**Background**

Club pilots race small quadcopters through gates, steering by live video from the nose. They want a five-inch FPV racing quadcopter that arrives built, so that they add only a battery with its straps, video goggles and their own hand-held transmitter. Crashes are routine, and repairs are done in a field between heats. The maker is a small hobby-aircraft workshop. It has no balancing machine, and its moulding press cannot fill glassy plastics thinner than 1 mm.

**Goals**

- 230 mm from motor to motor across the diagonal, with five-inch propellers.
- Static thrust of at least eight times the take-off weight, on a 4S pack (14.8 V) of 180 g.
- Top speed of at least 100 km/h.
- Camera angle adjustable from level to 40° up.
- A broken arm can be replaced alone, with hand tools and without soldering.

**Constraints**

- Volume: 1,500 a year.
- Mass without battery: 400 g at most.
- Packs: 4S, and 5S up to 21 V, with an XT60 plug.
- The 180 g pack must stay put in turns and stops of 12 g. So must an action camera of up to 120 g, which some pilots add with a strap 18 mm wide and 1.5 mm thick.
- The nose must take a knock of 100 N from the front.
- Outdoor use on grass and dust, in air up to 40 °C.
- Interfaces: circuit boards on the 30.5 mm square M3 pattern; propellers on an M5 shaft; video camera 26 mm wide with M2 threads in its sides; SMA antenna; battery straps 20 mm wide and 2 mm thick.
- Factory cost: about €130, boards and radios included.

## Design

**What a lap asks of the craft**

1. **Thrust.** At the limit the craft weighs 400 + 180 = 580 g, or 5.7 N. Eight times that is 46 N, so each motor must give 11.4 N. I size the drive for about 13 N on 4S. The structure is sized for 20 N, which a 5S pack could reach if its throttle were not limited.

2. **Other loads.** The pack at 12 g pulls with 0.18 × 9.81 × 12 = 21 N, and the action camera with 14 N. The nose takes 100 N.

**Keeping four discs off a narrow body**

3. **A wide stance.** The boards and camera need a body about 40 mm wide. A square layout on 230 mm puts each motor 81 mm out and 81 mm forward. The corner of the nose cage would then lie 61.5 mm from a motor, inside the propeller's 64 mm radius. I set the diagonal at 38° to the cross axis, which gives spacings of 181 by 142 mm. The discs clear each other by 13.6 mm along the body and clear the cage by 6.6 mm.

4. **Arms that miss the centre.** Arms aimed at the centre would fill the space under the boards and lift the stack over them. At 25.5° to the cross axis, each pair meets about 28 mm from the centre. The speed controller then sits between the two clamp plates, only 7 mm above the bottom plate.

5. **Separate arms.** A one-piece frame has fewer screws, but one broken arm scraps it. Here each arm is held by two M3 screws between the bottom plate and a clamp plate. All four arms are one part, turned over for the other hand.

**Arms cheap enough to break**

6. **Phenolic laminate, not carbon.** Carbon sheet is several times stronger, but it costs far more and wears cutters. The cost aim decides for laminate in the arms and all plates.
   - Arm: 6 mm thick and 9 mm wide, flaring to 15 mm at the root. Across the two screw holes 8.6 mm remains, so 20 N × 79.5 mm / 51.6 mm³ = 31 MPa, against roughly 100 MPa for the laminate.
   - The price is strength in a crash: about 65 N at the motor breaks an arm. The same outlines can be cut from carbon for hard racing.

7. **Battery on top.** The top plate is 2 mm thick, with two pairs of strap slots. With half the 21 N on each strap, the front screws carry 9.2 N. Beside windows and slots 22.4 mm of width remains: 9.2 N × 24.8 mm / 14.9 mm³ = 15 MPa. The stack's nuts end 2.6 mm below the plate, so a 2 mm strap passes.

**A nose that hits first**

8. **Two aluminium sides.** Laminate is too weak for a thin open guard, so the sides are 7075, 6 mm thick. That leaves 1.5 mm beside the M3 threads in their edges. They are symmetrical, so left and right are one part. At 40° of tilt the lens stays about 3.5 mm behind the nose; when level, only about 1 mm.

9. **Tilt by friction.** The camera hangs on two M2 screws with 1 mm nylon washers, in a gap of 28 mm. A row of fixed holes would give steps; friction gives any angle. The lens meets the roof at 48° up.

**Thirteen newtons from a 28 mm motor**

10. **Direct drive.** A gearbox adds mass and something to break. A 2,500 rpm/V stator gives 3.8 mN m per ampere, so 40 A gives 0.15 N m. The propeller should need that at 25,000 rpm for 13 N; this is an estimate to be tested. A lasting 26 A gives 0.10 N m.

11. **Small air gap.** The stator is 23 mm across, with 0.2 mm to the magnets. The bearing seats and stator seat are therefore turned in one chucking.

12. **Bell that lifts off.** The shaft slides in a 684 and an MR84 bearing. A clip and shim below take the thrust, so with the motor off its arm, removing the clip frees the bell for cleaning.

13. **Propeller.** Three polycarbonate blades have a pitch near 100 mm in the outer half. At 25,000 rpm that is 42 m/s, or 150 km/h before slip. The press's 1 mm limit thickens the trailing edge, at an estimated 5 % more torque.

**Current, air and wires**

14. **Supply.** The plug bears 60 A lasting. The flight controller limits the four motors together to 160 A for 2 s, then to 60 A. A 470 µF capacitor lies across the battery pads.

15. **Cooling.** A heat sink adds mass, and a racer always has wind. The speed controller is cooled through the open sides and vents in the bottom plate. On a bench there is no wind, and the board could overheat and start a fire, so it must not run loaded there without a fan. As a safeguard it must sense its temperature beside the transistors and throttle the motors back when hot. That isn't in the model yet; the limit is to be found by test before release.

16. **Routing.** Three wires per motor run along the arm under a clip, pass inside the posts and turn outward to their pads. The battery leads leave through a grommet. The camera harness has slack for the whole tilt. The antenna socket sits low at the tail, and its cable rises through the rear clamp plate.

**Making**

- Arms, plates, roof: drilled and routed from laminate sheet; inside corners of 0.85 mm or more.
- Cage sides: milled from 7075 plate, chamfered, tapped in their edges.
- Motor bases and bell caps: turned from 7075, then milled.
- Flux rings: turned from mild steel tube. Shafts: 420 stainless, turned, hardened, ground.
- Propellers in polycarbonate, wire clips and antenna mount in nylon: injection moulded.
- Boards: FR4, assembled in panels.
- Bought: stators, magnets, bearings, camera, radios, antenna, plug, leads, screws and posts.

**Assembly and service**

1. Bond bearings and stator to each base. Press shaft, cap and ring together, bond in the magnets, have the bell balanced outside, then fit it with shim and clip.
2. Lay the arms on the bottom plate, add antenna mount and clamp plates, and screw up from below.
3. Fit motors, then the speed controller. Solder motor wires and battery leads, and bond the wire clips.
4. Tape on the radios, then fit the flight controller on its dampers.
5. Fit cage sides, camera, top plate and roof, then the antenna. Propellers go on last.

To change an arm, unscrew its motor, peel off the wire clip, take out two screws and slide the arm outward. A spanner holds the hexagonal front posts, and pliers the round rear ones. The new arm needs its clip bonded on.

**Check against the brief**

- 230 mm and five-inch propellers: met, 230 mm and 128 mm.
- Mass: 345 g expected against 400 g; to be weighed.
- Thrust: 4 × 13 N over 5.15 N is ten times the weight, in bursts of 2 s; to be tested.
- 100 km/h: to be tested.
- Camera tilt: met, from below level to 48° up. Near level the camera's case squeezes an action camera's strap by about 0.1 mm; the roof must sit 0.2 mm higher to free it.
- Arm change: met, without soldering.
- 4S and 5S: met; against 21 V the transistors bear 30 V, the capacitor 35 V and the video transmitter 26 V. But on 5S the throttle must be limited to hold 40 A a motor.
- Pack and action camera at 12 g: plate stresses are low, 15 MPa in the top plate and 7 N × 4.9 mm / 3.2 mm³ = 11 MPa beside the roof's slots; straps and screws to be tested.
- Nose knock: about 100 MPa in the rim, where 7075-T6 yields at about 500; the path through screws and posts is to be tested.
- 40 °C air: to be tested.
- Grass and dust: not met with the present air gap.
- Interfaces: met, with M3 holes at 30.5 mm, M5 shafts, 28 mm for the 26 mm camera and an SMA socket, though the round ends of the 20.5 mm slots squeeze a battery strap's soft corners by about 0.25 mm. The slots must grow to 21 mm.
- 1,500 a year: not shown; the hours per craft must be added up before release.
- Cost: not costed; parts and hours must be priced against the €130. Laminate, four equal arms, two equal clamp plates and two equal cage sides serve it.

Weak spots that stay open: laminate arms break in hard crashes. I must ask the buyer whether to pay for carbon arms and whether to add a fuse; no answer is in yet. Balancing is bought outside. There is no switch or fuse; the arming switch on the pilot's transmitter, or loss of its signal, stops all four motors, and pulling the plug isolates the craft.

One more must be cured before release; the model that follows doesn't have the cure yet:
- The 0.2 mm air gap tolerates little dirt or run-out. It must be widened, by an amount to be tested in dust; that costs torque, and each motor must still give 11.4 N.



design.py (build123d, millimetres) builds the pieces and their assembly, and ends with product, the parts list, where each made piece names the folder of its shop programs. Its other words: bodies: what moves as one, the first standing still; joins: how the copies of a body hold; joints: a tree, each at 0 in the pose drawn; holds_by: the pair that keeps a setting, or hand, or load; cables: drawn only; order: each copy with the way it comes from, and how far; show: about six seconds of the product at work; along: threaded on before the wire is fixed; in_place: wound, tied or threaded where it sits; carries: the load of its use; yearly: how many are made in a year; spec: the ratings, loads, sizes and flows of such a product; drives: what moves each axis; tools: tool points with their payload; balances: it walks, flies, swims or balances. Part 1 of 2:

FILE: design.py
"""Five-inch FPV racing quadcopter, 230 mm. The nose points to -y; heights count from the top of the bottom plate (the deck)."""
import functools
import math

from build123d import *


# ---- layout
WHEELBASE, DIAGONAL = 230, 38  # motor to motor across the craft; the diagonal's angle to the cross axis
MOTOR_X, MOTOR_Y = (WHEELBASE / 2 * f(math.radians(DIAGONAL)) for f in (math.cos, math.sin))
ARM_SWEEP = 25.5  # each arm's angle to the cross axis
M3_CLEAR, M25_CLEAR, M2_CLEAR = 3.2, 2.7, 2.2
NOOK = 0.85  # least inside radius of the routed plates

# ---- arm: x runs outward and is 0 at the motor's axis
ARM_T, ARM_W, ROOT_W = 6, 9, 15
ROOT_FLARE = (-77, -67)
PAD_NECK, PAD_NOTCH = -16, 10.5
PAD_PRONGS = ((-6.7, 12.3), (5.2, 14.6), (11.7, 11), (16, 5.4))
ARM_SCREW_X, ARM_SCREW_Y = -79.5, 4.3
ROOT_GAP = 0.2  # the two roots of a pair butt at the centre line
MOTOR_PCD, MOTOR_RELIEF = 16, 8  # four M3 on a 16 mm circle, the usual face of a 2306 motor

# ---- plates
BOTTOM_T, CLAMP_T, TOP_T, ROOF_T = 2, 1.6, 2, 1.5
BOTTOM_W, BOTTOM_FRONT, PLATE_REAR, CLAMP_FRONT = 42, -60.5, 47, 21.5
LOBE_END, LOBE_W = -66, 10.4  # the tongue of either plate on an arm
STRAP_X, STRAP_SLOT = 17.3, (23, 3.5)  # for a 20 mm battery strap
VENT_X, VENT = 6, (18, 7)  # air for the speed controller
PRESS_NUT_HOLE, PRESS_NUT_EDGE = 4.2, 4.5  # an M3 broaching nut wants 1.53 of sheet, and 4.45 from its centre to an edge
PIGTAIL_Y, PIGTAIL_HOLE = 40, 3.2
CLAMP_TOP = ARM_T + CLAMP_T
POST_D, REAR_POST, FRONT_POST = 5, 14, 7  # the front posts are hexagons of that width, which a spanner holds when an arm is changed
TOP_Z = CLAMP_TOP + REAR_POST
TOP_W, TOP_FRONT, TOP_REAR, TAIL_W, TOP_SCREW_Y = 39, -32, 69.5, 24, -28.5
TOP_WINDOW_X, TOP_WINDOWS = (2.9, 8.7), ((-21.5, -14.5, -2, 5), (8.5, 15, 27, 35))  # y of each trapezoid's corners
TOP_STRAP_X, TOP_STRAP_Y, TOP_STRAP_SLOT = 15, (-3.7, 24.2), (20.5, 2.5)
TIE_SLOTS, TIE_SLOT = ((10, 48.8), (10, 55), (5.7, 63.8)), (4.6, 2)
GROMMET_Y, GROMMET_HOLE, GROMMET_MOUTH, GROMMET_D, GROMMET_LIP, GROMMET_BORE = -27.5, 10, 7.8, 14, 2, 7  # the bore grips both leads

# ---- camera cage: sizes are (y, z) on its side
CAGE_T, CAGE_X = 6, 17
NOSE, NOSE_R, NOSE_RIM = (-55, 20.5), 21, 2.3
ROOF_SEAT, ROOF_SLOPE, RAIL = (-40.5, 25.8), 30, 2.5  # the rear roof screw's seat
ROOF_PITCH, ROOF_REAR, ROOF_FRONT, ROOF_BAY = 18.3, 3.5, -25, (18, 2)
ROOF_SLOT_X, ROOF_SLOT = 13, (20, 1.8)
ROOF_VENT_X, ROOF_VENT_Y, ROOF_VENT = 3.6, (-3.3, -17.2), (5.6, 11)
FOOT_Y, FOOT_END, FOOT_H, THROAT_Y = -55, -51, 4, -61
TAIL_END, TAIL_H = -25.5, 4.5
BAR_START, BAR_SLOPE, BAR_W = (-71, 13.7), 14.5, 1.8
PIVOT, PIVOT_BOSS = (-56.3, 15.3), 3.4
CHIN_WINDOW = ((-71, 11.6), (-61, 14), (-64.3, 3.6))
HEEL, HEEL_WINDOW, HEEL_SLOT = (-43.5, -37.5, -33), (-40.7, 17.9), (6.3, 2.8)
CAGE_NOOK, CAGE_EDGE = 1.25, 0.4  # least inside radius, and the bright chamfer round both faces

# ---- camera
CAMERA_TILT, CAMERA_W, CAMERA_H, CAMERA_RISE = 40, 26, 24, 4.2  # the lens lies CAMERA_RISE above the pivot
CAMERA_CROWN = 10  # the case's top above the lens's axis: a strap through the roof's slots passes over it
CAMERA_BACK, CAMERA_FACE, CAMERA_NOSE, LENS_FRONT, LENS_D = 7, -3.5, -9, -18.5, 15.2
CAMERA_SOCKET, SENSOR = (7, 3.5), (17, 16, 2.5)  # x and z in its back, and its sensor board
TILT_RANGE = (-100, 8)  # from the lens on the bottom plate to the lens under the roof

# ---- motor: heights from the arm's top
BASE_D, BASE_T, SCALLOP_R, SCALLOP_AT = 22, 3, 5, 12.5
TUBE_D, TUBE_TOP, SHOULDER_D, TUBE_BORE = 11, 11.8, 12.4, 7
UPPER_BEARING, LOWER_BEARING, SEAT_PLAY = (4, 9, 4), (4, 8, 3), 0.02  # 684 and MR84, set in retaining compound, which leaves them their radial play and holds in a hot base
BEARING_SEATS = [(outside + SEAT_PLAY, wide) for _, outside, wide in (UPPER_BEARING, LOWER_BEARING)]
STATOR_D, STATOR_H, STATOR_Z, SLOTS, COIL_END = 23, 6, 5.2, 12, 1.5
AIR_GAP, MAGNET_T, MAGNET_H, MAGNET_ARC, POLES = 0.2, 1.1, 7, 21, 14  # leaves the flux ring a wall of 1.3, which carries the magnets' flux below its knee
BOND, LEAD_IN = 0.04, 0.3  # play of a bonded seat, and the chamfer at a seat's mouth
BELL_D, RING_Z, RING_TOP, RING_EDGE = 28.2, 3.3, 13.3, 0.15
RING_BORE = STATOR_D + 2 * (AIR_GAP + MAGNET_T)
MAGNET_TOP = STATOR_Z + (STATOR_H + MAGNET_H) / 2
SPIGOT_D, SPIGOT_BORE, CAP_FLOOR, CAP_FLOOR_D = RING_BORE + 0.03, 23.8, 13.5, 22  # the ring is pressed on, with retaining compound
COMB_H, COMB_GAP = 1.5, MAGNET_ARC + 0.4  # the spigot ends in teeth that space the magnets and take their torque
RIM_TOP, RIM_EDGE, CONE_TOP, SEAT_D, SEAT_Z = 14.1, 0.4, 16, 11.5, 16.5
SPOKES, SPOKE_W, WINDOW_R, WINDOW_NOOK = 6, 2.6, (6.4, 11.8), 1.65
SHAFT_D, SHAFT_TOP, SHAFT_END, THREAD_Z, SHAFT_BORE, SHAFT_BORE_DEEP = 5, 30, -2, 22, 2.5, 10  # M5 propeller shaft
JOURNAL_D, PRESS_D = 3.99, 5.03  # the journal slides in both bearings, so the bell lifts off once its clip is out; a press fit in the cap
COLLAR_D, COLLAR_H, FLANGE_D = 5.6, 0.5, 7.6  # the collar bears on the inner ring alone; the nut clamps propeller and cap against the flange
SHIM_T, GROOVE_D, GROOVE_W, CLIP_T = 0.3, 3.2, 0.65, 0.6  # a DIN 6799 3.2 clip carries the thrust; a shim of 0.2, 0.3 or 0.4 sets the end float

# ---- propeller
PROP_D, BLADES, HUB_D, HUB_H, HUB_BORE = 128, 3, 13.5, 7.5, 5.1
HUB_POCKET, HUB_POCKET_ARC, HUB_POCKET_DEEP, HUB_PARTING, HUB_DRAFT = (3.9, 5.4), 44, 4.5, 2.8, 1.5  # the pockets lie between the blades' roots
BLADE = (  # radius; leading edge y, z; trailing edge y, z; thickness. The root flares into the hub, and the outer half has a pitch near 4 inches
    (3, 4.9, 4.6, -4.7, 1.9, 4.4),
    (5.5, 4.9, 4.9, -4.7, 1.6, 4.1),
    (8, 5.3, 5.5, -5.1, 1.0, 2.9),
    (11.5, 6.2, 6.2, -6.2, 0.3, 2.4),
    (17, 7.4, 6.9, -7.3, -0.2, 2.1),
    (25, 8.5, 7.1, -7.5, -0.2, 1.8),
    (33, 9.2, 6.9, -6.7, 0.3, 1.6),
    (41, 9.4, 6.4, -5.6, 0.9, 1.5),
    (48, 9.1, 5.9, -4.0, 1.6, 1.4),
    (54, 8.4, 5.4, -2.4, 2.2, 1.3),
    (60, 7.3, 5.1, -0.6, 3.0, 1.3),
    (65, 5.8, 4.8, -2.6, 2.6, 1.3),
)
# An aerofoil with a round nose. The shop moulds no polycarbonate under 1.0, so the tail is rounded off where it thins to that, at a cost of 5 % in torque
AEROFOIL = ((0.015, 0.36), (0.06, 0.68), (0.16, 0.92), (0.36, 1), (0.7, 0.9), (0.88, 0.76), (0.96, 0.6), (0.99, 0.33), (1, 0))  # shares of the chord and of the thickness
CAMBER, TRAILING_EDGE, TIP_SWEEP = 0.05, 0.3, ((57.5, 9), (62.2, 3.8), (PROP_D / 2, -3))

# ---- electronics
STACK, STACK_SPACER, BOARD_T, NUT_H = 30.5, 7, 1.6, 2.4  # the usual 30.5 mm M3 board pattern; a battery strap 2 thick passes over the stack
ESC_W, ESC_L, ESC_R, ESC_PAD_X, ESC_PAD_PITCH = 41, 40, 4, 18.5, 4.4
BATTERY_PAD, BATTERY_LAND, BATTERY_HOLE = (3.9, -17.2), (5, 4.8), 2.8  # 2.8 of bare laminate parts plus from minus
FC_W, FC_R, FC_HOLE, DAMPER_D, DAMPER_FOOT, DAMPER_LIP = 37, 3, 4, 6, 2, 1
ESC_TOP = STACK_SPACER + BOARD_T
STACK_WASHER = 1  # lifts the nut, and the socket that holds it, over the transistors
FC_Z = ESC_TOP + STACK_WASHER + NUT_H + DAMPER_FOOT
FC_TOP = FC_Z + BOARD_T
LINK_X, TAIL_PLUG_X, CAMERA_PLUG_X, PLUG_Z = 5.2, -6.2, 7, 1.5  # JST SH sockets on the flight controller
TAPE_T, VTX, VTX_Y, RX, RX_Y = 1, (18, 22, 4), 42.5, (16, 10, 3.5), 41  # both radios ride on the rear clamp plate, so the top plate comes off bare
VTX_TAPE, VTX_TAPE_AT = (6, 14, 2), (5, 39.5)  # two strips, with the pigtail between them
VTX_CAN, UFL_AT, UFL = 16, (-6.6, 8.5), (2, 1.3)  # its shield's length
VTX_Z = CLAMP_TOP + VTX_TAPE[2]
RX_Z = VTX_Z + VTX[2] + TAPE_T
CAP_D, CAP_L, CAP_Y, CAP_SINK, CAP_PITCH = 10, 12.5, -29.5, 0.4, 5
WIRE_D, WIRE_PITCH, LEAD_D = 1.8, 1.85, 3.6  # 20 AWG and 14 AWG silicone wire
STRANDS_D, STRIPPED, MOTOR_JOINT, LEAD_JOINT = 2, 3, (3.2, 3, 2), (4.4, 4.2, 3.6)
LEAD_BOW = ((0.6, -26, 38, 1.9), (1.9, -22.5, 48.5, 2), (0.8, -16, 57, 2.1), (-3.2, -7, 64.5, 2.5))  # x, y, z between the two leads, and half their distance
CLIP_X, CLIP_W, CLIP_WALL, CLIP_FOOT = -47, 3.6, 0.8, (8.5, 1.6, 1)
CLIP_INSIDE = (3 * WIRE_PITCH + 0.1, WIRE_D + 0.2)
SLEEVE_X, SLEEVE_L, SLEEVE_WALL = -19.5, 8, 0.6  # it ends outside the spinning bell
XT60, XT60_PITCH, XT60_AT, XT60_TURN, SHRINK_L = (15.7, 16, 8.2), 7.2, (-14.3, 13, 69), (31, -4, -16), 12

# ---- antenna and its mount
SMA_Z, SMA_D, SMA_HOLE, SMA_AF = 2.4, 6.35, 6.5, 8  # SMA, 1/4-36 UNS
MOUNT_FRONT, MOUNT_SEAT, MOUNT_REAR, MOUNT_AF = 47.3, 50, 52, 10.8
MOUNT_SCREW, MOUNT_BOSS, MOUNT_RIB, MOUNT_RIB_X = (7.6, 44), 5, 2.2, 5.4
MOUNT_H, MOUNT_SCREW_D, MOUNT_SCREW_L = ARM_T - 0.5, 2.2, 7  # lower than the arms, which the clamp plate must bear on
SMA_PLUG_Y, SMA_PLUG_L, STEM_D, STEM_BEND, STEM_RUN, STEM_RISE = 55, 8, 2.2, 14, (2.7, 19.4), (40, 60)
HAT_D, HAT_H, HAT_NECK_D, HAT_NECK_H, HAT_COLLAR = 24.5, 8, 14, 11, (4.8, 3.5)

WASHER_D, WASHER_T, HEAD_H = 8, 1, 1.65
DECK = BOTTOM_T + WASHER_T + HEAD_H  # it stands on the heads of its frame screws
UP = (Align.CENTER, Align.CENTER, Align.MIN)


def sin(angle):
    return math.sin(math.radians(angle))


def cos(angle):
    return math.cos(math.radians(angle))


def along_arm(u, v, sx=1, sy=1):
    """A point of an arm on the deck; sx and sy say which arm."""
    return sx * (MOTOR_X + u * cos(ARM_SWEEP) - v * sin(ARM_SWEEP)), sy * (MOTOR_Y + u * sin(ARM_SWEEP) + v * cos(ARM_SWEEP))


def along_roof(s, up=0):
    """A point of the cage's side: s back from the rear roof screw, and up from the roof's seat."""
    return ROOF_SEAT[0] + s * cos(ROOF_SLOPE) + up * sin(ROOF_SLOPE), ROOF_SEAT[1] - s * sin(ROOF_SLOPE) + up * cos(ROOF_SLOPE)


def along_bar(y, down=0):
    return y, BAR_START[1] + ((y - BAR_START[0]) * sin(BAR_SLOPE) - down) / cos(BAR_SLOPE)


def both(points):
    return [(side * x, y) for x, y in points for side in (1, -1)]


def outline(*corners):
    """A closed outline through corners (x, y, radius)."""
    with BuildSketch(mode=Mode.PRIVATE) as sketch:
        with BuildLine():
            FilletPolyline(*[c[:2] for c in corners], radius=[c[2] for c in corners], close=True)
        make_face()
    face = sketch.sketch.face()
    return face if face.normal_at().Z > 0 else -face


def symmetric(*corners):
    """An outline from the corners of its +x half."""
    return outline(*corners, *[(-x, y, r) for x, y, r in reversed(corners)])


def near(sketch, *points):
    return [sketch.vertices().sort_by_distance(p)[0] for p in points]


def turned(*points):
    """The half section through points (radius, z), to be revolved about z."""
    with BuildSketch(Plane.XZ, mode=Mode.PRIVATE) as section:
        with BuildLine():
            Polyline(*points, close=True)
        make_face()
    return section.sketch


OUTER_SCREW, INNER_SCREW = along_arm(ARM_SCREW_X, ARM_SCREW_Y), along_arm(ARM_SCREW_X, -ARM_SCREW_Y)
ARM_HOLES = [(x, sy * y) for sy in (1, -1) for x, y in both([OUTER_SCREW, INNER_SCREW])]
STACK_HOLES = both([(STACK / 2, STACK / 2), (STACK / 2, -STACK / 2)])
FOOT_HOLES = both([(CAGE_X, FOOT_Y)])
TOP_HOLES = both([(CAGE_X, TOP_SCREW_Y), OUTER_SCREW])
ROOF_HOLES = both([(CAGE_X, 0), (CAGE_X, -ROOF_PITCH)])
MOTOR_HOLES = [(MOTOR_PCD / 2 * cos(a), MOTOR_PCD / 2 * sin(a)) for a in (45, 135, 225, 315)]


# ---------------------------------------------------------------- frame
def make_arm():
    root = [((ROOT_GAP / 2 - MOTOR_X + v * sin(ARM_SWEEP)) / cos(ARM_SWEEP), v) for v in (ROOT_W / 2, -ROOT_W / 2)]
    heel, toe, crown, tip = PAD_PRONGS
    with BuildPart() as arm:
        with BuildSketch() as plan:
            with BuildLine():
                Line(*root)
                for side, end in zip((1, -1), root):
                    flank = [(x, side * y) for x, y in ((ROOT_FLARE[0], ROOT_W / 2), (ROOT_FLARE[1], ARM_W / 2), (PAD_NECK, ARM_W / 2), heel)]
                    FilletPolyline(end, *flank, radius=10)
                    ThreePointArc([(x, side * y) for x, y in (heel, (-0.5, PAD_NOTCH), toe)])
                    ThreePointArc([(x, side * y) for x, y in (toe, crown, tip)])
                ThreePointArc(tip, (PAD_NOTCH + 0.5, 0), (tip[0], -tip[1]))
            make_face()
            fillet(near(plan, *root, *[(x, side * y) for x, y in (heel, toe, tip) for side in (1, -1)]), 0.5)
        extrude(amount=ARM_T)
        Hole(MOTOR_RELIEF / 2)
        with Locations(*MOTOR_HOLES, (ARM_SCREW_X, ARM_SCREW_Y), (ARM_SCREW_X, -ARM_SCREW_Y)):
            Hole(M3_CLEAR / 2)
    return arm.part


def lobe(sy, flank=ROOT_W / 2 + 0.3):
    """The corners of a plate's tongue on an arm, from the craft's middle outward."""
    return [(*along_arm(ROOT_FLARE[0] - 1, -flank, 1, sy), 12), *[(*along_arm(LOBE_END, v, 1, sy), 3.5) for v in (-LOBE_W / 2, LOBE_W / 2)]]


def make_bottom_plate():
    half = BOTTOM_W / 2
    with BuildPart() as plate:
        with BuildSketch():
            add(symmetric((half, BOTTOM_FRONT, 5), (half, -PLATE_REAR, 3), *lobe(-1)[::-1], (half, -26, 8), (half, 26, 8), *lobe(1), (half, PLATE_REAR, 3)))
            with Locations(*both([(STRAP_X, 0)])):
                SlotOverall(*STRAP_SLOT, rotation=90, mode=Mode.SUBTRACT)
            with Locations(*both([(VENT_X, 0)])):
                RectangleRounded(*VENT, 2, rotation=90, mode=Mode.SUBTRACT)
        extrude(amount=BOTTOM_T)
        with Locations(*ARM_HOLES, *STACK_HOLES, *FOOT_HOLES):
            Hole(M3_CLEAR / 2)
        with Locations(*both([MOUNT_SCREW])):
            Hole(1.2)
    return plate.part


def make_clamp_plate():
    with BuildPart() as plate:
        with BuildSketch():
            add(symmetric((14, CLAMP_FRONT, 4), *lobe(1, ARM_SCREW_Y + PRESS_NUT_EDGE), (*along_arm(LOBE_END - 6, LOBE_W / 2 + 0.8), 4), (18.5, PLATE_REAR, 4)))
        extrude(amount=CLAMP_T)
        with Locations(*both([OUTER_SCREW])):
            Hole(M3_CLEAR / 2)
        with Locations(*both([INNER_SCREW])):
            Hole(PRESS_NUT_HOLE / 2)
        with Locations((0, PIGTAIL_Y)):
            Hole(PIGTAIL_HOLE / 2)
    return plate.part


def make_top_plate():
    half, (inner, outer) = TOP_W / 2, TOP_WINDOW_X
    with BuildPart() as plate:
        with BuildSketch() as plan:
            add(symmetric((half + 0.5, TOP_FRONT, 3), (half + 0.5, TOP_SCREW_Y + 3, 4), (half, TOP_SCREW_Y + 6, 4), (half, OUTER_SCREW[1] - 4, 4), (half + 1.8, OUTER_SCREW[1] + 1.5, 4),
                          (TAIL_W / 2, 53, 20), (TAIL_W / 2, TOP_REAR, 5)))
            with Locations((0, GROMMET_Y)):
                Circle(GROMMET_HOLE / 2, mode=Mode.SUBTRACT)
                Rectangle(GROMMET_MOUTH, GROMMET_HOLE, align=(Align.CENTER, Align.MAX), mode=Mode.SUBTRACT)  # the lead slips in from the front
            for side in (1, -1):
                for ys in TOP_WINDOWS:
                    add(outline(*[(side * x, y, r) for x, y, r in zip((inner, outer, outer, inner), ys, (NOOK, 2, 2, NOOK))]), mode=Mode.SUBTRACT)
            with Locations(*both([(TOP_STRAP_X, y) for y in TOP_STRAP_Y])):
                SlotOverall(*TOP_STRAP_SLOT, rotation=90, mode=Mode.SUBTRACT)
            with Locations(*both(TIE_SLOTS)):
                SlotOverall(*TIE_SLOT, rotation=90, mode=Mode.SUBTRACT)
        extrude(amount=TOP_T)
        with Locations(*TOP_HOLES):
            Hole(M3_CLEAR / 2)
    return plate.part


def make_roof():
    half, (bay, deep), (wide, long) = CAGE_X + CAGE_T / 2, ROOF_BAY, ROOF_VENT
    with BuildPart() as roof:
        with BuildSketch():
            add(symmetric((bay / 2, ROOF_FRONT + deep, 2), (bay / 2 + deep, ROOF_FRONT, 2), (half, ROOF_FRONT, 2), (half, ROOF_REAR, 2.5)))
            with Locations(*both([(ROOF_SLOT_X, -ROOF_SLOT[0] / 2)])):
                SlotOverall(*ROOF_SLOT, rotation=90, mode=Mode.SUBTRACT)
            for x, y in both([(ROOF_VENT_X, y) for y in ROOF_VENT_Y]):
                add(outline((x, y - long / 2, NOOK), (x + math.copysign(wide, x), y, NOOK), (x, y + long / 2, NOOK)), mode=Mode.SUBTRACT)
        extrude(amount=ROOF_T)
        with Locations(*ROOF_HOLES):
            Hole(M25_CLEAR / 2)
    return roof.part


def cage_profile():
    """The side lying flat: x is the craft's y, and y its height."""
    slope_end = along_roof((ROOF_SEAT[1] - TOP_Z) / sin(ROOF_SLOPE))
    far, heel_z, tail_z = NOSE[0] - 2 * NOSE_R, CLAMP_TOP + FRONT_POST, TOP_Z - TAIL_H
    with BuildSketch() as reach:
        with Locations(NOSE):
            Circle(NOSE_R)
            Rectangle(2 * NOSE_R, 2 * NOSE_R, align=(Align.MIN, Align.CENTER))
    with BuildSketch() as window:
        add(outline((*along_bar(far), 0), (*along_bar(TAIL_END), 0), (TAIL_END, 2 * TOP_Z, 0), (far, 2 * TOP_Z, 0)))
        add(outline((*along_roof(10, -RAIL), 0), (*along_roof(-50, -RAIL), 0), (far, 0, 0)), mode=Mode.INTERSECT)
        with Locations(NOSE):
            Circle(NOSE_R - NOSE_RIM, mode=Mode.INTERSECT)
        with Locations(PIVOT):
            Circle(PIVOT_BOSS, mode=Mode.SUBTRACT)
        fillet(near(window, along_roof(ROOF_FRONT, -RAIL)), 6)
        fillet(near(window, BAR_START, along_roof(0, -RAIL), along_bar(PIVOT[0] - PIVOT_BOSS), along_bar(PIVOT[0] + PIVOT_BOSS)), CAGE_NOOK)
    with BuildSketch() as profile:
        add(outline((far, 0, 0), (FOOT_END, 0, 0.5), (FOOT_END, FOOT_H, 1.5), (THROAT_Y, FOOT_H, 2.5), (THROAT_Y, PIVOT[1] - PIVOT_BOSS - 1.5, 3),
                    (PIVOT[0] + PIVOT_BOSS, PIVOT[1] - PIVOT_BOSS + 0.5, 3), (*along_bar(PIVOT[0] + PIVOT_BOSS + 0.5, BAR_W), CAGE_NOOK), (*along_bar(HEEL[0] - 3, BAR_W), CAGE_NOOK),
                    (HEEL[0], heel_z, 2), (HEEL[1], heel_z, 3), (HEEL[2], tail_z, 4), (TAIL_END, tail_z, 0.5), (TAIL_END, TOP_Z, 0.5), (*slope_end, 1.6), (*along_roof(-50), 0)))
        add(reach.sketch, mode=Mode.INTERSECT)
        fillet(near(profile, along_roof(ROOF_FRONT - 2)), 4)
        add(window.sketch, mode=Mode.SUBTRACT)
        add(outline(*[(*p, CAGE_NOOK) for p in CHIN_WINDOW]), mode=Mode.SUBTRACT)
        with Locations(HEEL_WINDOW):
            SlotOverall(*HEEL_SLOT, rotation=8, mode=Mode.SUBTRACT)
    return profile.sketch


def make_cage_side():
    with BuildPart() as side:
        extrude(cage_profile(), amount=CAGE_T / 2, both=True)
        chamfer([edge for face in side.faces().filter_by(Axis.Z) for edge in face.outer_wire().edges()], CAGE_EDGE)
        with Locations(PIVOT):
            Hole(M2_CLEAR / 2)
        for at, way, d, deep in CAGE_TAPS:
            with Locations(Plane((*at, 0), z_dir=(*way, 0))):
                Cylinder(d / 2, deep, align=UP, mode=Mode.SUBTRACT)
    return side.part


CAGE_TAPS = [((FOOT_Y, 0), (0, 1), 3, FOOT_H), ((TOP_SCREW_Y, TOP_Z), (0, -1), 3, TAIL_H),  # mouth, way, thread, length
             *[(along_roof(s), (-sin(ROOF_SLOPE), -cos(ROOF_SLOPE)), 2.5, deep) for s, deep in ((0, RAIL + 1), (-ROOF_PITCH, RAIL + 0.3))]]


def make_wire_clip():
    inside, high = CLIP_INSIDE
    with BuildPart() as clip:
        with BuildSketch(Plane.YZ) as hoop:
            Rectangle(inside + 2 * CLIP_WALL, high + CLIP_WALL, align=(Align.CENTER, Align.MIN))
            Rectangle(inside, high, align=(Align.CENTER, Align.MIN), mode=Mode.SUBTRACT)
            fillet(hoop.vertices().group_by(Axis.Y)[-1], 0.4 + CLIP_WALL)
            fillet(near(hoop, *both([(inside / 2, high)])), 0.4)
        extrude(amount=CLIP_W / 2, both=True)
        with BuildSketch():
            with GridLocations(0, inside + CLIP_FOOT[1], 1, 2):
                RectangleRounded(*CLIP_FOOT[:2], 0.5)
        extrude(amount=CLIP_FOOT[2])
    return clip.part


def make_antenna_mount():
    x, y = MOUNT_SCREW
    with BuildPart() as mount:
        with BuildSketch(Plane.XZ.offset(-MOUNT_REAR)):
            with Locations((0, SMA_Z)):
                RegularPolygon(MOUNT_AF / 2, 6, major_radius=False)
        extrude(amount=MOUNT_REAR - MOUNT_FRONT)
        with BuildSketch() as legs:
            for side in (1, -1):
                SlotCenterPoint((side * (x + MOUNT_RIB_X) / 2, (y + MOUNT_SEAT) / 2), (side * x, y), MOUNT_RIB)
            with Locations(*both([MOUNT_SCREW])):
                Circle(MOUNT_BOSS / 2)
            fillet([v for v in legs.vertices() if y + 1 < v.Y < MOUNT_FRONT], 0.8)
        extrude(amount=MOUNT_H)
        with BuildSketch(Plane.XZ.offset(-MOUNT_SEAT)):
            with Locations((0, SMA_Z)):
                RegularPolygon(SMA_AF / 2 + 0.15, 6, major_radius=False)  # keeps the jack from turning
        extrude(amount=MOUNT_SEAT - y, mode=Mode.SUBTRACT)
        with Locations(Plane((0, MOUNT_REAR, SMA_Z), z_dir=(0, 1, 0))):
            Hole(SMA_HOLE / 2, MOUNT_REAR - MOUNT_SEAT)
        with Locations(*both([MOUNT_SCREW])):
            Hole(0.85)
    return mount.part


# ---------------------------------------------------------------- motor
def make_motor_base():
    (upper, upper_w), (lower, lower_w), lead = *BEARING_SEATS, LEAD_IN
    tube = (TUBE_D - BOND) / 2
    with BuildPart() as base:
        revolve(turned((lower / 2 + lead, 0), (BASE_D / 2, 0), (BASE_D / 2, BASE_T - 0.5), (BASE_D / 2 - 0.5, BASE_T), (SHOULDER_D / 2, BASE_T), (SHOULDER_D / 2, STATOR_Z),
                       (tube, STATOR_Z), (tube, TUBE_TOP - 0.3), (tube - 0.3, TUBE_TOP), (upper / 2 + lead, TUBE_TOP), (upper / 2, TUBE_TOP - lead), (upper / 2, TUBE_TOP - upper_w),
                       (TUBE_BORE / 2, TUBE_TOP - upper_w), (TUBE_BORE / 2, lower_w), (lower / 2, lower_w), (lower / 2, lead)), Axis.Z)
        with PolarLocations(SCALLOP_AT, 4):
            Hole(SCALLOP_R)  # for the leads and cooling air
        with Locations(*MOTOR_HOLES):
            Hole(1.5)  # M3
    return base.part


def bell_window():
    with BuildSketch(mode=Mode.PRIVATE) as window:
        Circle(WINDOW_R[1])
        Circle(WINDOW_R[0], mode=Mode.SUBTRACT)
        half = 180 / SPOKES
        apex = SPOKE_W / 2 / sin(half)
        add(outline((apex, 0, 0), *[(apex + BELL_D * cos(half), side * BELL_D * sin(half), 0) for side in (1, -1)]), mode=Mode.INTERSECT)
        fillet(window.vertices(), WINDOW_NOOK)
    return window.sketch


def comb_gap(inner, outer):
    """The corners of a magnet's gap between two radii, anticlockwise."""
    return [(r * cos(COMB_GAP / 2), side * r * sin(COMB_GAP / 2)) for r, side in ((inner, -1), (outer, -1), (outer, 1), (inner, 1))]


def make_bell_cap():
    spigot, low = SPIGOT_D / 2, MAGNET_TOP - COMB_H
    with BuildPart() as cap:
        revolve(turned((SHAFT_D / 2, CAP_FLOOR + LEAD_IN), (SHAFT_D / 2 + LEAD_IN, CAP_FLOOR), (CAP_FLOOR_D / 2, CAP_FLOOR), (SPIGOT_BORE / 2, CAP_FLOOR - (SPIGOT_BORE - CAP_FLOOR_D) / 2), (SPIGOT_BORE / 2, low),
                       (spigot - LEAD_IN, low), (spigot, low + LEAD_IN), (spigot, RING_TOP),
                       (BELL_D / 2, RING_TOP), (BELL_D / 2, RIM_TOP - RIM_EDGE), (BELL_D / 2 - RIM_EDGE, RIM_TOP), (SEAT_D / 2, CONE_TOP), (SEAT_D / 2, SEAT_Z), (SHAFT_D / 2, SEAT_Z)), Axis.Z)
        with BuildSketch():
            with PolarLocations(0, SPOKES, 180 / SPOKES):
                add(bell_window())
        extrude(amount=SEAT_Z, mode=Mode.SUBTRACT)
        with BuildSketch():  # a gap in the comb for each magnet
            with PolarLocations(0, POLES):
                Polygon(*comb_gap(SPIGOT_BORE / 2 - 1, BELL_D / 2), align=None)
        extrude(amount=MAGNET_TOP, mode=Mode.SUBTRACT)
    return cap.part


def make_flux_ring():
    with BuildPart() as ring:
        with Locations((0, 0, RING_Z)):
            Cylinder(BELL_D / 2, RING_TOP - RING_Z, align=UP)
        Cylinder(RING_BORE / 2, RING_TOP, align=UP, mode=Mode.SUBTRACT)
        chamfer(ring.edges().group_by(Axis.Z)[-1], RING_EDGE)
    return ring.part


def make_motor_shaft():
    journal, groove = JOURNAL_D / 2, -SHIM_T - GROOVE_W
    with BuildPart() as shaft:
        revolve(turned((0, SHAFT_END), (journal - 0.3, SHAFT_END), (journal, SHAFT_END + 0.3), (journal, groove), (GROOVE_D / 2, groove), (GROOVE_D / 2, -SHIM_T), (journal, -SHIM_T), (journal, TUBE_TOP),
                       (COLLAR_D / 2, TUBE_TOP), (COLLAR_D / 2, TUBE_TOP + COLLAR_H), (FLANGE_D / 2, TUBE_TOP + COLLAR_H), (FLANGE_D / 2, CAP_FLOOR),
                       (PRESS_D / 2, CAP_FLOOR), (PRESS_D / 2, SEAT_Z - 0.3), (SHAFT_D / 2, SEAT_Z), (SHAFT_D / 2, SHAFT_TOP - 0.5), (SHAFT_D / 2 - 0.5, SHAFT_TOP),
                       (SHAFT_BORE / 2, SHAFT_TOP), (SHAFT_BORE / 2, SHAFT_TOP - SHAFT_BORE_DEEP), (0, SHAFT_TOP - SHAFT_BORE_DEEP - 0.3 * SHAFT_BORE)), Axis.Z)
    return shaft.part


def make_stator_core():
    with BuildPart() as core:
        with BuildSketch(Plane.XY.offset(STATOR_Z)):
            Circle(STATOR_D / 2)
            Circle(STATOR_D / 2 - 0.8, mode=Mode.SUBTRACT)
            with PolarLocations(STATOR_D / 2, SLOTS, 180 / SLOTS):
                Rectangle(3, 1.4, mode=Mode.SUBTRACT)  # slot openings
            with PolarLocations(8.6, SLOTS):
                Rectangle(4.8, 1.6)  # teeth
            Circle(6.7)
            Circle(TUBE_D / 2, mode=Mode.SUBTRACT)
        extrude(amount=STATOR_H)
    return core.part


def make_stator_winding():
    with BuildPart() as winding:
        for k in range(SLOTS):
            with BuildSketch(Plane.YZ.rotated((0, 0, 360 * k / SLOTS)).offset(6.8), mode=Mode.PRIVATE) as inner:
                with Locations((0, STATOR_Z + STATOR_H / 2)):
                    RectangleRounded(3.3, STATOR_H + 2 * COIL_END - 0.6, 1.3)
            with BuildSketch(Plane.YZ.rotated((0, 0, 360 * k / SLOTS)).offset(10.3), mode=Mode.PRIVATE) as outer:
                with Locations((0, STATOR_Z + STATOR_H / 2)):
                    RectangleRounded(4.6, STATOR_H + 2 * COIL_END, 1.9)
            loft([inner.sketch, outer.sketch])
        with Locations((0, 0, STATOR_Z - 0.6)):
            Torus(7.3, 0.5)  # the links from coil to coil
        add(make_stator_core(), mode=Mode.SUBTRACT)
    return winding.part


def make_magnet():
    inner, outer, low = STATOR_D / 2 + AIR_GAP, (RING_BORE - BOND) / 2, MAGNET_TOP - MAGNET_H
    with BuildPart() as magnet:
        revolve(turned((inner, low), (outer, low), (outer, MAGNET_TOP), (inner, MAGNET_TOP)), Axis.Z, MAGNET_ARC)
    return magnet.part


def ball_track(bore, outside, wide, play=0):
    """The ring that a bearing's balls sweep."""
    with BuildPart(mode=Mode.PRIVATE) as track:
        with Locations((0, 0, wide / 2)):
            Torus((bore + outside) / 4, 0.15 * (outside - bore) + play)
    return track.part


def make_inner_ring(bore, outside, wide):
    with BuildPart() as ring:
        add(make_sleeve(bore + 0.32 * (outside - bore), bore, wide))
        add(ball_track(bore, outside, wide, 0.01), mode=Mode.SUBTRACT)  # the raceway
    return ring.part


def make_outer_ring(bore, outside, wide):
    race, shield = (outside - 0.32 * (outside - bore)) / 2, (bore + 0.36 * (outside - bore)) / 2
    with BuildPart() as ring:
        revolve(turned((outside / 2, 0), (outside / 2, wide), (race, wide), (race, wide - 0.3), (shield, wide - 0.3), (shield, 0.3), (race, 0.3), (race, 0)), Axis.Z)
        add(ball_track(bore, outside, wide))  # balls and shields are one with it
    return ring.part


def make_e_clip():
    with BuildPart() as clip:
        with BuildSketch():
            Circle(3.5)
            Circle(GROOVE_D / 2, mode=Mode.SUBTRACT)
            add(outline((0, 1.35, 0), (1.2, 1.35, 0), (4, 1.9, 0), (4, -1.9, 0), (1.2, -1.35, 0), (0, -1.35, 0)), mode=Mode.SUBTRACT)
        extrude(amount=CLIP_T)
    return clip.part


# ---------------------------------------------------------------- propeller
def camber_point(row, f):
    """The point of a blade section's mean line at the share f of its chord, from the leading edge."""
    r, y0, z0, y1, z1, _ = row
    return Vector(r, y0 + f * (y1 - y0), z0 + f * (z1 - z0) + 4 * CAMBER * (y0 - y1) * f * (1 - f))


def blade_section(row):
    back, face = ([camber_point(row, f) + (0, 0, side * (TRAILING_EDGE * f * (1 - t) + t * row[5]) / 2) for f, t in AEROFOIL] for side in (1, -1))
    knots = [math.sqrt(f) for f, _ in AEROFOIL]
    skin = Edge.make_spline([*back[::-1], camber_point(row, 0), *face], parameters=[*[-k for k in knots[::-1]], 0, *knots])
    return Face(Wire([skin, Edge.make_line(face[-1], back[-1])]))


@functools.cache
def blade():
    with BuildPart(mode=Mode.PRIVATE) as one:
        loft([blade_section(row) for row in BLADE])
        with BuildSketch():
            with BuildLine():
                ThreePointArc(TIP_SWEEP)
                Polyline(TIP_SWEEP[-1], (PROP_D, TIP_SWEEP[-1][1]), (PROP_D, TIP_SWEEP[0][1]), TIP_SWEEP[0])
            make_face()
        extrude(amount=HUB_H, dir=(0, 0, 1), mode=Mode.SUBTRACT)
    return one.part


@functools.cache
def make_propeller_ccw():
    inner, outer = HUB_POCKET
    with BuildPart() as propeller:
        wall = [(HUB_D / 2 - abs(z - HUB_PARTING) * sin(HUB_DRAFT), z) for z in (0, HUB_PARTING, HUB_H)]
        revolve(turned((0, 0), *wall, (0, HUB_H)).rotate(Axis.Z, 60), Axis.Z)
        with PolarLocations(0, BLADES):
            add(blade())
        with BuildSketch(mode=Mode.PRIVATE) as pockets:
            with PolarLocations(0, BLADES, 60):
                SlotArc(Edge.make_circle((inner + outer) / 2, start_angle=-HUB_POCKET_ARC / 2, end_angle=HUB_POCKET_ARC / 2), outer - inner)
        extrude(pockets.sketch, amount=HUB_POCKET_DEEP, dir=(0, 0, 1), taper=1, mode=Mode.SUBTRACT)
        Cone(HUB_BORE / 2 + HUB_H * sin(0.6), HUB_BORE / 2, HUB_H, align=UP, mode=Mode.SUBTRACT)
    return propeller.part


def make_propeller_cw():
    return mirror(make_propeller_ccw(), Plane.XZ)


# ---------------------------------------------------------------- boards
def make_speed_controller():
    with BuildPart() as board:
        with BuildSketch():
            RectangleRounded(ESC_W, ESC_L, ESC_R)
        extrude(amount=BOARD_T)
        with Locations(*STACK_HOLES):
            Hole(M3_CLEAR / 2)
        with Locations(*both([BATTERY_PAD])):
            Hole(BATTERY_HOLE / 2)  # plated, and filled by the lead's solder
    return board.part


def make_flight_controller():
    with BuildPart() as board:
        with BuildSketch():
            RectangleRounded(FC_W, FC_W, FC_R)
        extrude(amount=BOARD_T)
        with Locations(*STACK_HOLES):
            Hole(FC_HOLE / 2)
    return board.part


# ---------------------------------------------------------------- bought parts
def make_sleeve(outside, bore, long):
    with BuildPart() as sleeve:
        Cylinder(outside / 2, long, align=UP)
        Hole(bore / 2)
    return sleeve.part


def make_screw(d, long, head, high, key=0):
    """A domed head on z = 0, with a hexagon socket, or a cross recess where there is no key."""
    with BuildPart() as screw:
        with BuildSketch(Plane.XZ):
            with BuildLine():
                Polyline((0.25 * head, high), (0, high), (0, -long), (0.38 * d, -long), (d / 2, 0.12 * d - long), (d / 2, 0), (head / 2, 0), (head / 2, 0.2 * high))
                ThreePointArc((head / 2, 0.2 * high), (0.4 * head, 0.68 * high), (0.25 * head, high))
            make_face()
        revolve(axis=Axis.Z)
        with BuildSketch(Plane.XY.offset(high)):
            if key:
                RegularPolygon(key / 2, 6, major_radius=False)
            else:
                Rectangle(0.45 * head, 0.5)
                Rectangle(0.5, 0.45 * head)
        extrude(amount=-0.65 * high, mode=Mode.SUBTRACT)
    return screw.part


def make_m3_screw(long):
    return make_screw(3, long, 5.7, HEAD_H, 2)


def make_press_nut():
    with BuildPart() as nut:
        revolve(turned((1.5, -0.9), (PRESS_NUT_HOLE / 2, -0.9), (PRESS_NUT_HOLE / 2, 0), (3.15, 0), (3.15, 1.5), (1.5, 1.5)), Axis.Z)
    return nut.part


def make_m3_hexagon(across, long):
    with BuildPart() as nut:
        with BuildSketch():
            RegularPolygon(across / 2, 6, major_radius=False)
        extrude(amount=long)
        Hole(1.5)
    return nut.part


def make_propeller_nut():
    with BuildPart() as nut:
        with BuildSketch():
            RegularPolygon(4, 6, major_radius=False)
        extrude(amount=3.8)
        revolve(turned((0, 0), (5.6, 0), (5.6, 0.6), (3.9, 1.4), (3.9, 4.4), (3.3, 5), (0, 5)), Axis.Z)  # flange and the collar of the nylon ring
        Hole(SHAFT_D / 2)
    return nut.part


def make_damper():
    neck, top = DAMPER_FOOT + BOARD_T, DAMPER_FOOT + BOARD_T + DAMPER_LIP
    with BuildPart() as damper:
        revolve(turned((1.5, 0), (DAMPER_D / 2, 0), (DAMPER_D / 2, DAMPER_FOOT), (FC_HOLE / 2, DAMPER_FOOT), (FC_HOLE / 2, neck), (DAMPER_D / 2, neck), (DAMPER_D / 2, top), (1.5, top)), Axis.Z)
    return damper.part


def make_grommet():
    with BuildPart() as grommet:
        with Locations((0, 0, -GROMMET_LIP), (0, 0, TOP_T)):
            Cylinder(GROMMET_D / 2, GROMMET_LIP, align=UP)
        fillet(grommet.edges().filter_by(GeomType.CIRCLE), 0.8)
        Cylinder(GROMMET_HOLE / 2, TOP_T, align=UP)
        Hole(GROMMET_BORE / 2)
    return grommet.part


def make_slab(wide, long, high):
    with BuildPart() as slab:
        with BuildSketch():
            RectangleRounded(wide, long, 1)
        extrude(amount=high)
    return slab.part


def make_module(wide, long, high):
    """A radio board with its shield can."""
    with BuildPart() as module:
        add(make_slab(wide, long, 1))
        with BuildSketch(Plane.XY.offset(1)):
            RectangleRounded(wide - 2, long - 2, 0.5)
        extrude(amount=high - 1)
    return module.part


def make_transmitter():
    wide, long, high = VTX
    with BuildPart() as module:
        add(make_slab(wide, long, 1))
        with BuildSketch(Plane.XY.offset(1)):
            with Locations((0, 1 + (VTX_CAN - long) / 2)):
                RectangleRounded(wide - 2, VTX_CAN, 0.5)
        extrude(amount=high - 1)
        with Locations((*UFL_AT, 1)):
            Cylinder(UFL[0] / 2, UFL[1], align=UP)
    return module.part


def make_solder_joint(long, wide, high):
    with BuildPart() as joint:
        with BuildSketch():
            RectangleRounded(long, wide, 0.45 * wide)
        extrude(amount=high)
        fillet(joint.edges().group_by(Axis.Z)[-1], 0.4 * wide)
    return joint.part


def make_wire_sleeve():
    with BuildPart() as sleeve:
        with BuildSketch(Plane.YZ):
            with Locations((0, WIRE_D / 2 + 0.1 + SLEEVE_WALL)):
                SlotCenterToCenter(2 * WIRE_PITCH, WIRE_D + 0.2 + 2 * SLEEVE_WALL)
                SlotCenterToCenter(2 * WIRE_PITCH, WIRE_D + 0.2, mode=Mode.SUBTRACT)
        extrude(amount=SLEEVE_L / 2, both=True)
    return sleeve.part


def make_capacitor():
    with BuildPart() as can:
        Cylinder(CAP_D / 2, CAP_L, align=UP)
        fillet(can.edges().filter_by(GeomType.CIRCLE), 0.6)
        with Locations((0, 0, 2)):
            Torus(CAP_D / 2 + 0.3, 0.6, mode=Mode.SUBTRACT)  # the crimp over its bung
    return can.part


def make_camera_case():
    """The origin is the pivot, and the lens looks along -y."""
    def across(y):
        return Plane((0, y, CAMERA_RISE), x_dir=(1, 0, 0), z_dir=(0, -1, 0))

    with BuildPart() as case:
        with BuildSketch(across(CAMERA_FACE)):
            RectangleRounded(CAMERA_W, CAMERA_H, 2)
        extrude(amount=CAMERA_FACE - CAMERA_BACK + 2.5)
        for rows in (((CAMERA_BACK - 2.5, 0, 2), (CAMERA_BACK, 5, 1.5)), ((CAMERA_FACE, 0, 2), (CAMERA_FACE - 2.5, 6, 5), (CAMERA_NOSE, 9.5, 7))):  # back cover and nose: y, how much smaller, corner radius
            sections = []
            for y, less, r in rows:
                with BuildSketch(across(y), mode=Mode.PRIVATE) as section:
                    RectangleRounded(CAMERA_W - less * (1.2 if y < 0 else 0.4), CAMERA_H - less, r)
                sections.append(section.sketch)
            loft(sections, ruled=True)
        split(bisect_by=Plane.XY.offset(CAMERA_RISE + CAMERA_CROWN), keep=Keep.BOTTOM)
        with Locations(across(CAMERA_FACE)):
            Box(SENSOR[0] - 1.6, SENSOR[1] - 1.6, 7, align=(Align.CENTER, Align.CENTER, Align.MAX), mode=Mode.SUBTRACT)  # room for the sensor board
            Cylinder(6, CAMERA_FACE - CAMERA_NOSE, align=UP, mode=Mode.SUBTRACT)  # M12 lens thread
        with Locations(across(1)):
            Box(*SENSOR[:2], 1, align=UP, mode=Mode.SUBTRACT)  # the groove that holds its edge
        with Locations(*[(side * (CAMERA_W / 2 - 2), 0, z) for side in (1, -1) for z in (0, 2 * CAMERA_RISE)]):
            Cylinder(1, 4, rotation=(0, 90, 0), mode=Mode.SUBTRACT)  # M2
        with Locations((CAMERA_SOCKET[0], CAMERA_BACK, CAMERA_SOCKET[1])):
            Box(5.5, 3, 3, mode=Mode.SUBTRACT)  # socket for its harness
    return case.part


def make_camera_lens():
    front, r = CAMERA_NOSE - LENS_FRONT, LENS_D / 2
    with BuildPart() as lens:
        revolve(turned((0, -4), (6, -4), (6, 0), (7, 0), (7, 2), (6, 2), (6, 3.5), (r, 4), (r, front - 0.4), (r - 0.4, front), (r - 1.2, front), (2.4, front - 1), (1.2, front - 0.6), (0, front - 0.5)), Axis.Z)
    return lens.part


def make_plug_housing():
    """XT60: the leads enter at y = 0, and the chamfered side is the minus pole."""
    wide, long, high = XT60
    with BuildPart() as housing:
        for y, inset, amount, mode in ((0, 0, long, Mode.ADD), (long / 2, 0.8, long / 2, Mode.SUBTRACT)):
            w, h = wide / 2 - inset, high / 2 - inset
            with BuildSketch(Plane.XZ.offset(-y)):
                add(outline((-w, -h, 0.5), (w - 2.6, -h, 0.5), (w, 2.6 - h, 0.5), (w, h - 2.6, 0.5), (w - 2.6, h, 0.5), (-w, h, 0.5)))
            extrude(amount=-amount, mode=mode)
        with Locations(*[(-1.2, 4, side * high / 2) for side in (1, -1)]):
            Box(9.5, 4.5, 0.8, mode=Mode.SUBTRACT)  # finger grips
        with GridLocations(XT60_PITCH, 0, 2, 1):
            Cylinder(2.1, long, rotation=(-90, 0, 0), align=UP, mode=Mode.SUBTRACT)
    return housing.part


def make_plug_pin():
    with BuildPart() as pin:
        revolve(turned((0, STRIPPED), (STRANDS_D / 2 + BOND, STRIPPED), (STRANDS_D / 2 + BOND, 0), (2.1, 0), (2.1, XT60[1] / 2), (1.75, XT60[1] / 2), (1.75, XT60[1] - 1.5), (1.2, XT60[1] - 0.8), (0, XT60[1] - 0.8)), Axis.Z)
    return pin.part


def make_battery_lead(side):
    """From its pad, up through the grommet, and back over the top plate. Both ends are stripped."""
    x, pin = side * (LEAD_D / 2 + 0.05), side * XT60_PITCH / 2
    start, low, high = (side * BATTERY_PAD[0], BATTERY_PAD[1] - LEAD_JOINT[1] / 2, ESC_TOP + LEAD_D / 2 + 0.05), (x, GROMMET_Y, TOP_Z - GROMMET_LIP), (x, GROMMET_Y, TOP_Z + TOP_T + GROMMET_LIP)
    sleeve, end = ((PLUG_PLACE * Pos(pin, y, 0)).position for y in (-SHRINK_L, 0))
    with BuildPart() as lead:
        with BuildLine() as path:
            Spline(start, low, tangents=((0, -1, 0), (0, 0, 1)), tangent_scalars=(1.1, 1.1))
            Line(low, high)
            Spline(high, *[(dx + side * apart, y + side * apart / 4, z) for dx, y, z, apart in LEAD_BOW], sleeve, tangents=((0, 0, 1), end - sleeve))
            Line(sleeve, end)
        with BuildSketch(Plane(start, z_dir=(0, -1, 0))):
            Circle(LEAD_D / 2)
        sweep(path=path.wire())
        with Locations(Plane(start, z_dir=(0, 1, 0)), Plane(end, z_dir=end - sleeve)):
            Cylinder(STRANDS_D / 2, STRIPPED, align=UP)
    return lead.part


def make_lead_joint():
    with BuildPart() as joint:
        add(make_solder_joint(*LEAD_JOINT))
        with Locations((0, -LEAD_JOINT[1] / 2, LEAD_D / 2 + 0.05)):
            Cylinder(STRANDS_D / 2 + BOND, STRIPPED, rotation=(-90, 0, 0), align=UP, mode=Mode.SUBTRACT)
    return joint.part


def make_heat_shrink():
    bore = LEAD_D / 2
    with BuildPart() as tube:
        revolve(turned((bore, 0), (2.7, 0), (2.7, -3.5), (bore + 0.35, -5.5), (bore + 0.35, -SHRINK_L), (bore, -SHRINK_L)), Axis.Z)
    return tube.part


def make_sma_nut(long, bore_deep):
    with BuildPart() as nut:
        with BuildSketch():
            RegularPolygon(SMA_AF / 2, 6, major_radius=False)
        extrude(amount=long)
        Cylinder(SMA_D / 2, bore_deep, align=UP, mode=Mode.SUBTRACT)
        Hole(STEM_D / 2)
    return nut.part


SMA_THREAD = SMA_PLUG_Y + 4.5 - MOUNT_SEAT


def make_sma_jack():
    with BuildPart() as jack:
        with BuildSketch():
            RegularPolygon(SMA_AF / 2, 6, major_radius=False)
        extrude(amount=-2.3)
        Cylinder(SMA_D / 2, SMA_THREAD, align=UP)
        Cylinder(1.5, 7, align=(Align.CENTER, Align.CENTER, Align.MAX))  # crimp ferrule
    return jack.part


def stem_path():
    """The antenna's stem in (y, z): out of its plug, round a bend, straight, and round a slight bend into the cap."""
    low, high = STEM_RISE
    with BuildLine(mode=Mode.PRIVATE) as path:
        out = Line((SMA_PLUG_Y + 4.5, SMA_Z), (SMA_PLUG_Y + SMA_PLUG_L + STEM_RUN[0], SMA_Z))
        bend = JernArc(out @ 1, out % 1, STEM_BEND, low)
        run = PolarLine(bend @ 1, STEM_RUN[1], low)
        JernArc(run @ 1, run % 1, 2 * STEM_BEND, high - low)
    return Plane.YZ * path.wire()


def make_antenna_stem():
    path = stem_path()
    with BuildPart() as stem:
        with BuildSketch(Plane(path @ 0, z_dir=path % 0)):
            Circle(STEM_D / 2)
        sweep(path=path)
        with Locations(Plane(path @ 1, z_dir=path % 1)):
            Cylinder(STEM_D / 2, HAT_COLLAR[1] + HAT_NECK_H + 3, align=UP)
    return stem.part

def make_antenna_cap():
    collar, neck = HAT_COLLAR[1], HAT_COLLAR[1] + HAT_NECK_H
    top, r = neck + HAT_H, HAT_D / 2
    with BuildPart() as cap:
        revolve(turned((STEM_D / 2, 0), (HAT_COLLAR[0] / 2 - 0.5, 0), (HAT_COLLAR[0] / 2, 0.5), (HAT_COLLAR[0] / 2, collar), (HAT_NECK_D / 2 - 0.6, collar), (HAT_NECK_D / 2, collar + 0.6), (HAT_NECK_D / 2, neck),
                       (r - 0.5, neck), (r, neck + 0.5), (r, top - 0.4), (r - 0.4, top), (r - 1, top), (r - 1, top - 0.2), (0, top - 0.2), (0, top - 1.2), (r - 1, top - 1.2), (r - 1, neck + 1),
                       (HAT_NECK_D / 2 - 1, neck + 1), (HAT_NECK_D / 2 - 1, collar + 1), (STEM_D / 2, collar + 1)), Axis.Z)
    return cap.part


def make_disc(d, high):
    with BuildPart() as disc:
        Cylinder(d / 2, high, align=UP)
    return disc.part


# ---------------------------------------------------------------- where things stand
def on_deck(x=0, y=0, z=0):
    return Pos(x, y, DECK + z)


ROTORS = [  # name, side, end, blade angle as it stands, +1 for anticlockwise from above
    ("rear right", -1, 1, -19, -1), ("front right", -1, -1, 48, 1), ("front left", 1, -1, -17, -1), ("rear left", 1, 1, -49, 1)]
DOWN, BACK = Rot(180, 0, 0), Rot(-90, 0, 0)  # z turned to point down, and to the tail
MOTORS = [on_deck(sx * MOTOR_X, sy * MOTOR_Y, ARM_T) * Rot(0, 0, math.degrees(math.atan2(sy * sin(ARM_SWEEP), sx * cos(ARM_SWEEP)))) for _, sx, sy, _, _ in ROTORS]
BELLS = [on_deck(sx * MOTOR_X, sy * MOTOR_Y, ARM_T) * Rot(0, 0, angle - 11) for _, sx, sy, angle, _ in ROTORS]
ARMS = [m * (Pos(0, 0, -ARM_T) if sx == sy else DOWN) for m, (_, sx, sy, _, _) in zip(MOTORS, ROTORS)]
ROOF_AT = on_deck(0, *ROOF_SEAT) * Rot(-ROOF_SLOPE, 0, 0)
CAMERA_AT = on_deck(0, *PIVOT) * Rot(-CAMERA_TILT, 0, 0)
PLUG_PLACE = Pos(XT60_AT) * Rot(0, 0, XT60_TURN[0]) * Rot(XT60_TURN[1], XT60_TURN[2], 0)
PLUG_AT = on_deck() * PLUG_PLACE
HAT_AT = on_deck(*stem_path() @ 1) * Rot(STEM_RISE[1] - 90, 0, 0)
CAP_Z = CLAMP_TOP + TAPE_T - CAP_SINK + CAP_D / 2
MOTOR_PADS = [(sx * ESC_PAD_X, sy * (2.5 - k) * ESC_PAD_PITCH) for _, sx, sy, _, _ in ROTORS for k in range(3)]

if __name__ == "__main__":
    arm, clamp_plate, cage_side, wire_clip = make_arm(), make_clamp_plate(), make_cage_side(), make_wire_clip()
    base, cap, ring, shaft = make_motor_base(), make_bell_cap(), make_flux_ring(), make_motor_shaft()
    core, winding, magnet, e_clip, shim = make_stator_core(), make_stator_winding(), make_magnet(), make_e_clip(), make_sleeve(6, 4.1, SHIM_T)
    upper_inner, upper_outer = make_inner_ring(*UPPER_BEARING), make_outer_ring(*UPPER_BEARING)
    lower_inner, lower_outer = make_inner_ring(*LOWER_BEARING), make_outer_ring(*LOWER_BEARING)
    propellers, propeller_nut, wire_sleeve = {1: make_propeller_ccw(), -1: make_propeller_cw()}, make_propeller_nut(), make_wire_sleeve()
    m3 = {long: make_m3_screw(long) for long in (6, 10, 12, 14, 22)}
    roof_screw, pivot_screw, mount_screw = make_screw(2.5, 4, 4.7, 1.4, 1.5), make_screw(2, 10, 4, 1.6), make_screw(MOUNT_SCREW_D, MOUNT_SCREW_L, 4, 1.6)
    washer, pivot_washer, spacer = make_sleeve(WASHER_D, M3_CLEAR, WASHER_T), make_sleeve(5, M2_CLEAR, CAGE_X - (CAGE_T + CAMERA_W) / 2), make_sleeve(6, M3_CLEAR, STACK_SPACER)
    rear_post, front_post, press_nut = make_sleeve(POST_D, 3, REAR_POST), make_m3_hexagon(POST_D, FRONT_POST), make_press_nut()
    stack_nut, damper, motor_joint, lead_joint = make_m3_hexagon(5.5, NUT_H), make_damper(), make_solder_joint(*MOTOR_JOINT), make_lead_joint()
    plug_pin, heat_shrink, stack_washer = make_plug_pin(), make_heat_shrink(), make_sleeve(6, M3_CLEAR, STACK_WASHER)
    vtx_tape, upper_seat = make_slab(*VTX_TAPE), Pos(0, 0, TUBE_TOP - UPPER_BEARING[2])
    assembly = Compound(children=[
        on_deck(z=-BOTTOM_T) * make_bottom_plate(),  # Bottom plate-1
        *[at * arm for at in ARMS],  # Arm
        *[on_deck(z=ARM_T) * Rot(0, 0, turn) * clamp_plate for turn in (0, 180)],  # Clamp plate
        *[on_deck(x, y, CLAMP_TOP) * press_nut for x, y in ARM_HOLES[2:4] + ARM_HOLES[6:]],  # Press nut
        *[on_deck(x, y, CLAMP_TOP) * rear_post for x, y in ARM_HOLES[:2]],  # Rear standoff
        *[on_deck(x, y, CLAMP_TOP) * Rot(0, 0, math.copysign(ARM_SWEEP, x * y)) * front_post for x, y in ARM_HOLES[4:6]],  # Front standoff
        *[on_deck(x, y, -BOTTOM_T - WASHER_T) * washer for x, y in ARM_HOLES + FOOT_HOLES],  # Frame washer
        *[on_deck(x, y, -BOTTOM_T - WASHER_T) * DOWN * m3[14] for x, y in ARM_HOLES[:2] + ARM_HOLES[4:6]],  # Standoff screw
        *[on_deck(x, y, -BOTTOM_T - WASHER_T) * DOWN * m3[12] for x, y in ARM_HOLES[2:4] + ARM_HOLES[6:]],  # Arm screw
        *[on_deck(side * CAGE_X) * Plane.YZ.location * cage_side for side in (1, -1)],  # Cage side
        *[on_deck(x, y, -BOTTOM_T - WASHER_T) * DOWN * m3[6] for x, y in FOOT_HOLES],  # Cage screw
        ROOF_AT * make_roof(),  # Roof-1
        *[ROOF_AT * Pos(x, y, ROOF_T) * roof_screw for x, y in ROOF_HOLES],  # Roof screw
        on_deck(z=TOP_Z) * make_top_plate(),  # Top plate-1
        *[on_deck(x, y, TOP_Z + TOP_T) * m3[6] for x, y in TOP_HOLES],  # Top screw
        on_deck(0, GROMMET_Y, TOP_Z) * make_grommet(),  # Grommet-1
        *[at * base for at in MOTORS],  # Motor base
        *[at * Pos(x, y, -ARM_T - WASHER_T) * washer for at in MOTORS for x, y in MOTOR_HOLES],  # Frame washer
        *[at * Pos(x, y, -ARM_T - WASHER_T) * DOWN * m3[10] for at in MOTORS for x, y in MOTOR_HOLES],  # Motor screw
        *[at * core for at in MOTORS],  # Stator core
        *[at * winding for at in MOTORS],  # Stator winding
        *[at * upper_seat * upper_outer for at in MOTORS],  # Upper bearing outer ring
        *[at * upper_seat * upper_inner for at in BELLS],  # Upper bearing inner ring
        *[at * lower_outer for at in MOTORS],  # Lower bearing outer ring
        *[at * lower_inner for at in BELLS],  # Lower bearing inner ring
        *[at * shaft for at in BELLS],  # Motor shaft
        *[at * cap for at in BELLS],  # Bell cap
        *[at * ring for at in BELLS],  # Flux ring
        *[at * Rot(0, 0, 360 * k / POLES - MAGNET_ARC / 2) * magnet for at in BELLS for k in range(POLES)],  # Magnet
        *[at * Pos(0, 0, -SHIM_T) * shim for at in BELLS],  # Shim
        *[at * Pos(0, 0, -SHIM_T - CLIP_T) * e_clip for at in BELLS],  # Shaft clip
        *[at * Pos(0, 0, SEAT_Z) * Rot(0, 0, 11) * propellers[-1] for at in BELLS[::2]],  # Propeller CW
        *[at * Pos(0, 0, SEAT_Z) * Rot(0, 0, 11) * propellers[1] for at in BELLS[1::2]],  # Propeller CCW
        *[at * Pos(0, 0, SEAT_Z + HUB_H) * propeller_nut for at in BELLS],  # Propeller nut
        *[at * Pos(SLEEVE_X, 0, 0) * wire_sleeve for at in MOTORS],  # Wire sleeve
        *[at * Pos(CLIP_X, 0, 0) * wire_clip for at in MOTORS],  # Wire clip
        *[on_deck(x, y, -BOTTOM_T - WASHER_T) * washer for x, y in STACK_HOLES],  # Frame washer
        *[on_deck(x, y, -BOTTOM_T - WASHER_T) * DOWN * m3[22] for x, y in STACK_HOLES],  # Stack screw
        *[on_deck(x, y) * spacer for x, y in STACK_HOLES],  # Stack spacer
        on_deck(z=STACK_SPACER) * make_speed_controller(),  # Speed controller-1
        *[on_deck(x, y, ESC_TOP) * motor_joint for x, y in MOTOR_PADS],  # Motor wire joint
        *[on_deck(x, y, ESC_TOP) * lead_joint for x, y in both([BATTERY_PAD])],  # Battery lead joint
        *[on_deck(x, y, ESC_TOP) * stack_washer for x, y in STACK_HOLES],  # Stack washer
        *[on_deck(x, y, z) * Rot(0, 0, math.copysign(15, x * y)) * stack_nut for z in (ESC_TOP + STACK_WASHER, FC_TOP + DAMPER_LIP) for x, y in STACK_HOLES],  # Stack nut
        *[on_deck(x, y, FC_Z - DAMPER_FOOT) * damper for x, y in STACK_HOLES],  # Damper
        on_deck(z=FC_Z) * make_flight_controller(),  # Flight controller-1
        on_deck(0, CAP_Y - CAP_L / 2, CLAMP_TOP) * make_slab(6, 8, TAPE_T),  # Capacitor tape-1
        on_deck(0, CAP_Y, CAP_Z) * Rot(90, 0, 0) * make_capacitor(),  # Capacitor-1
        on_deck() * make_battery_lead(1),  # Black battery lead-1
        on_deck() * make_battery_lead(-1),  # Red battery lead-1
        PLUG_AT * make_plug_housing(),  # Battery plug-1
        *[PLUG_AT * Pos(side * XT60_PITCH / 2, 0, 0) * BACK * plug_pin for side in (1, -1)],  # Battery plug pin
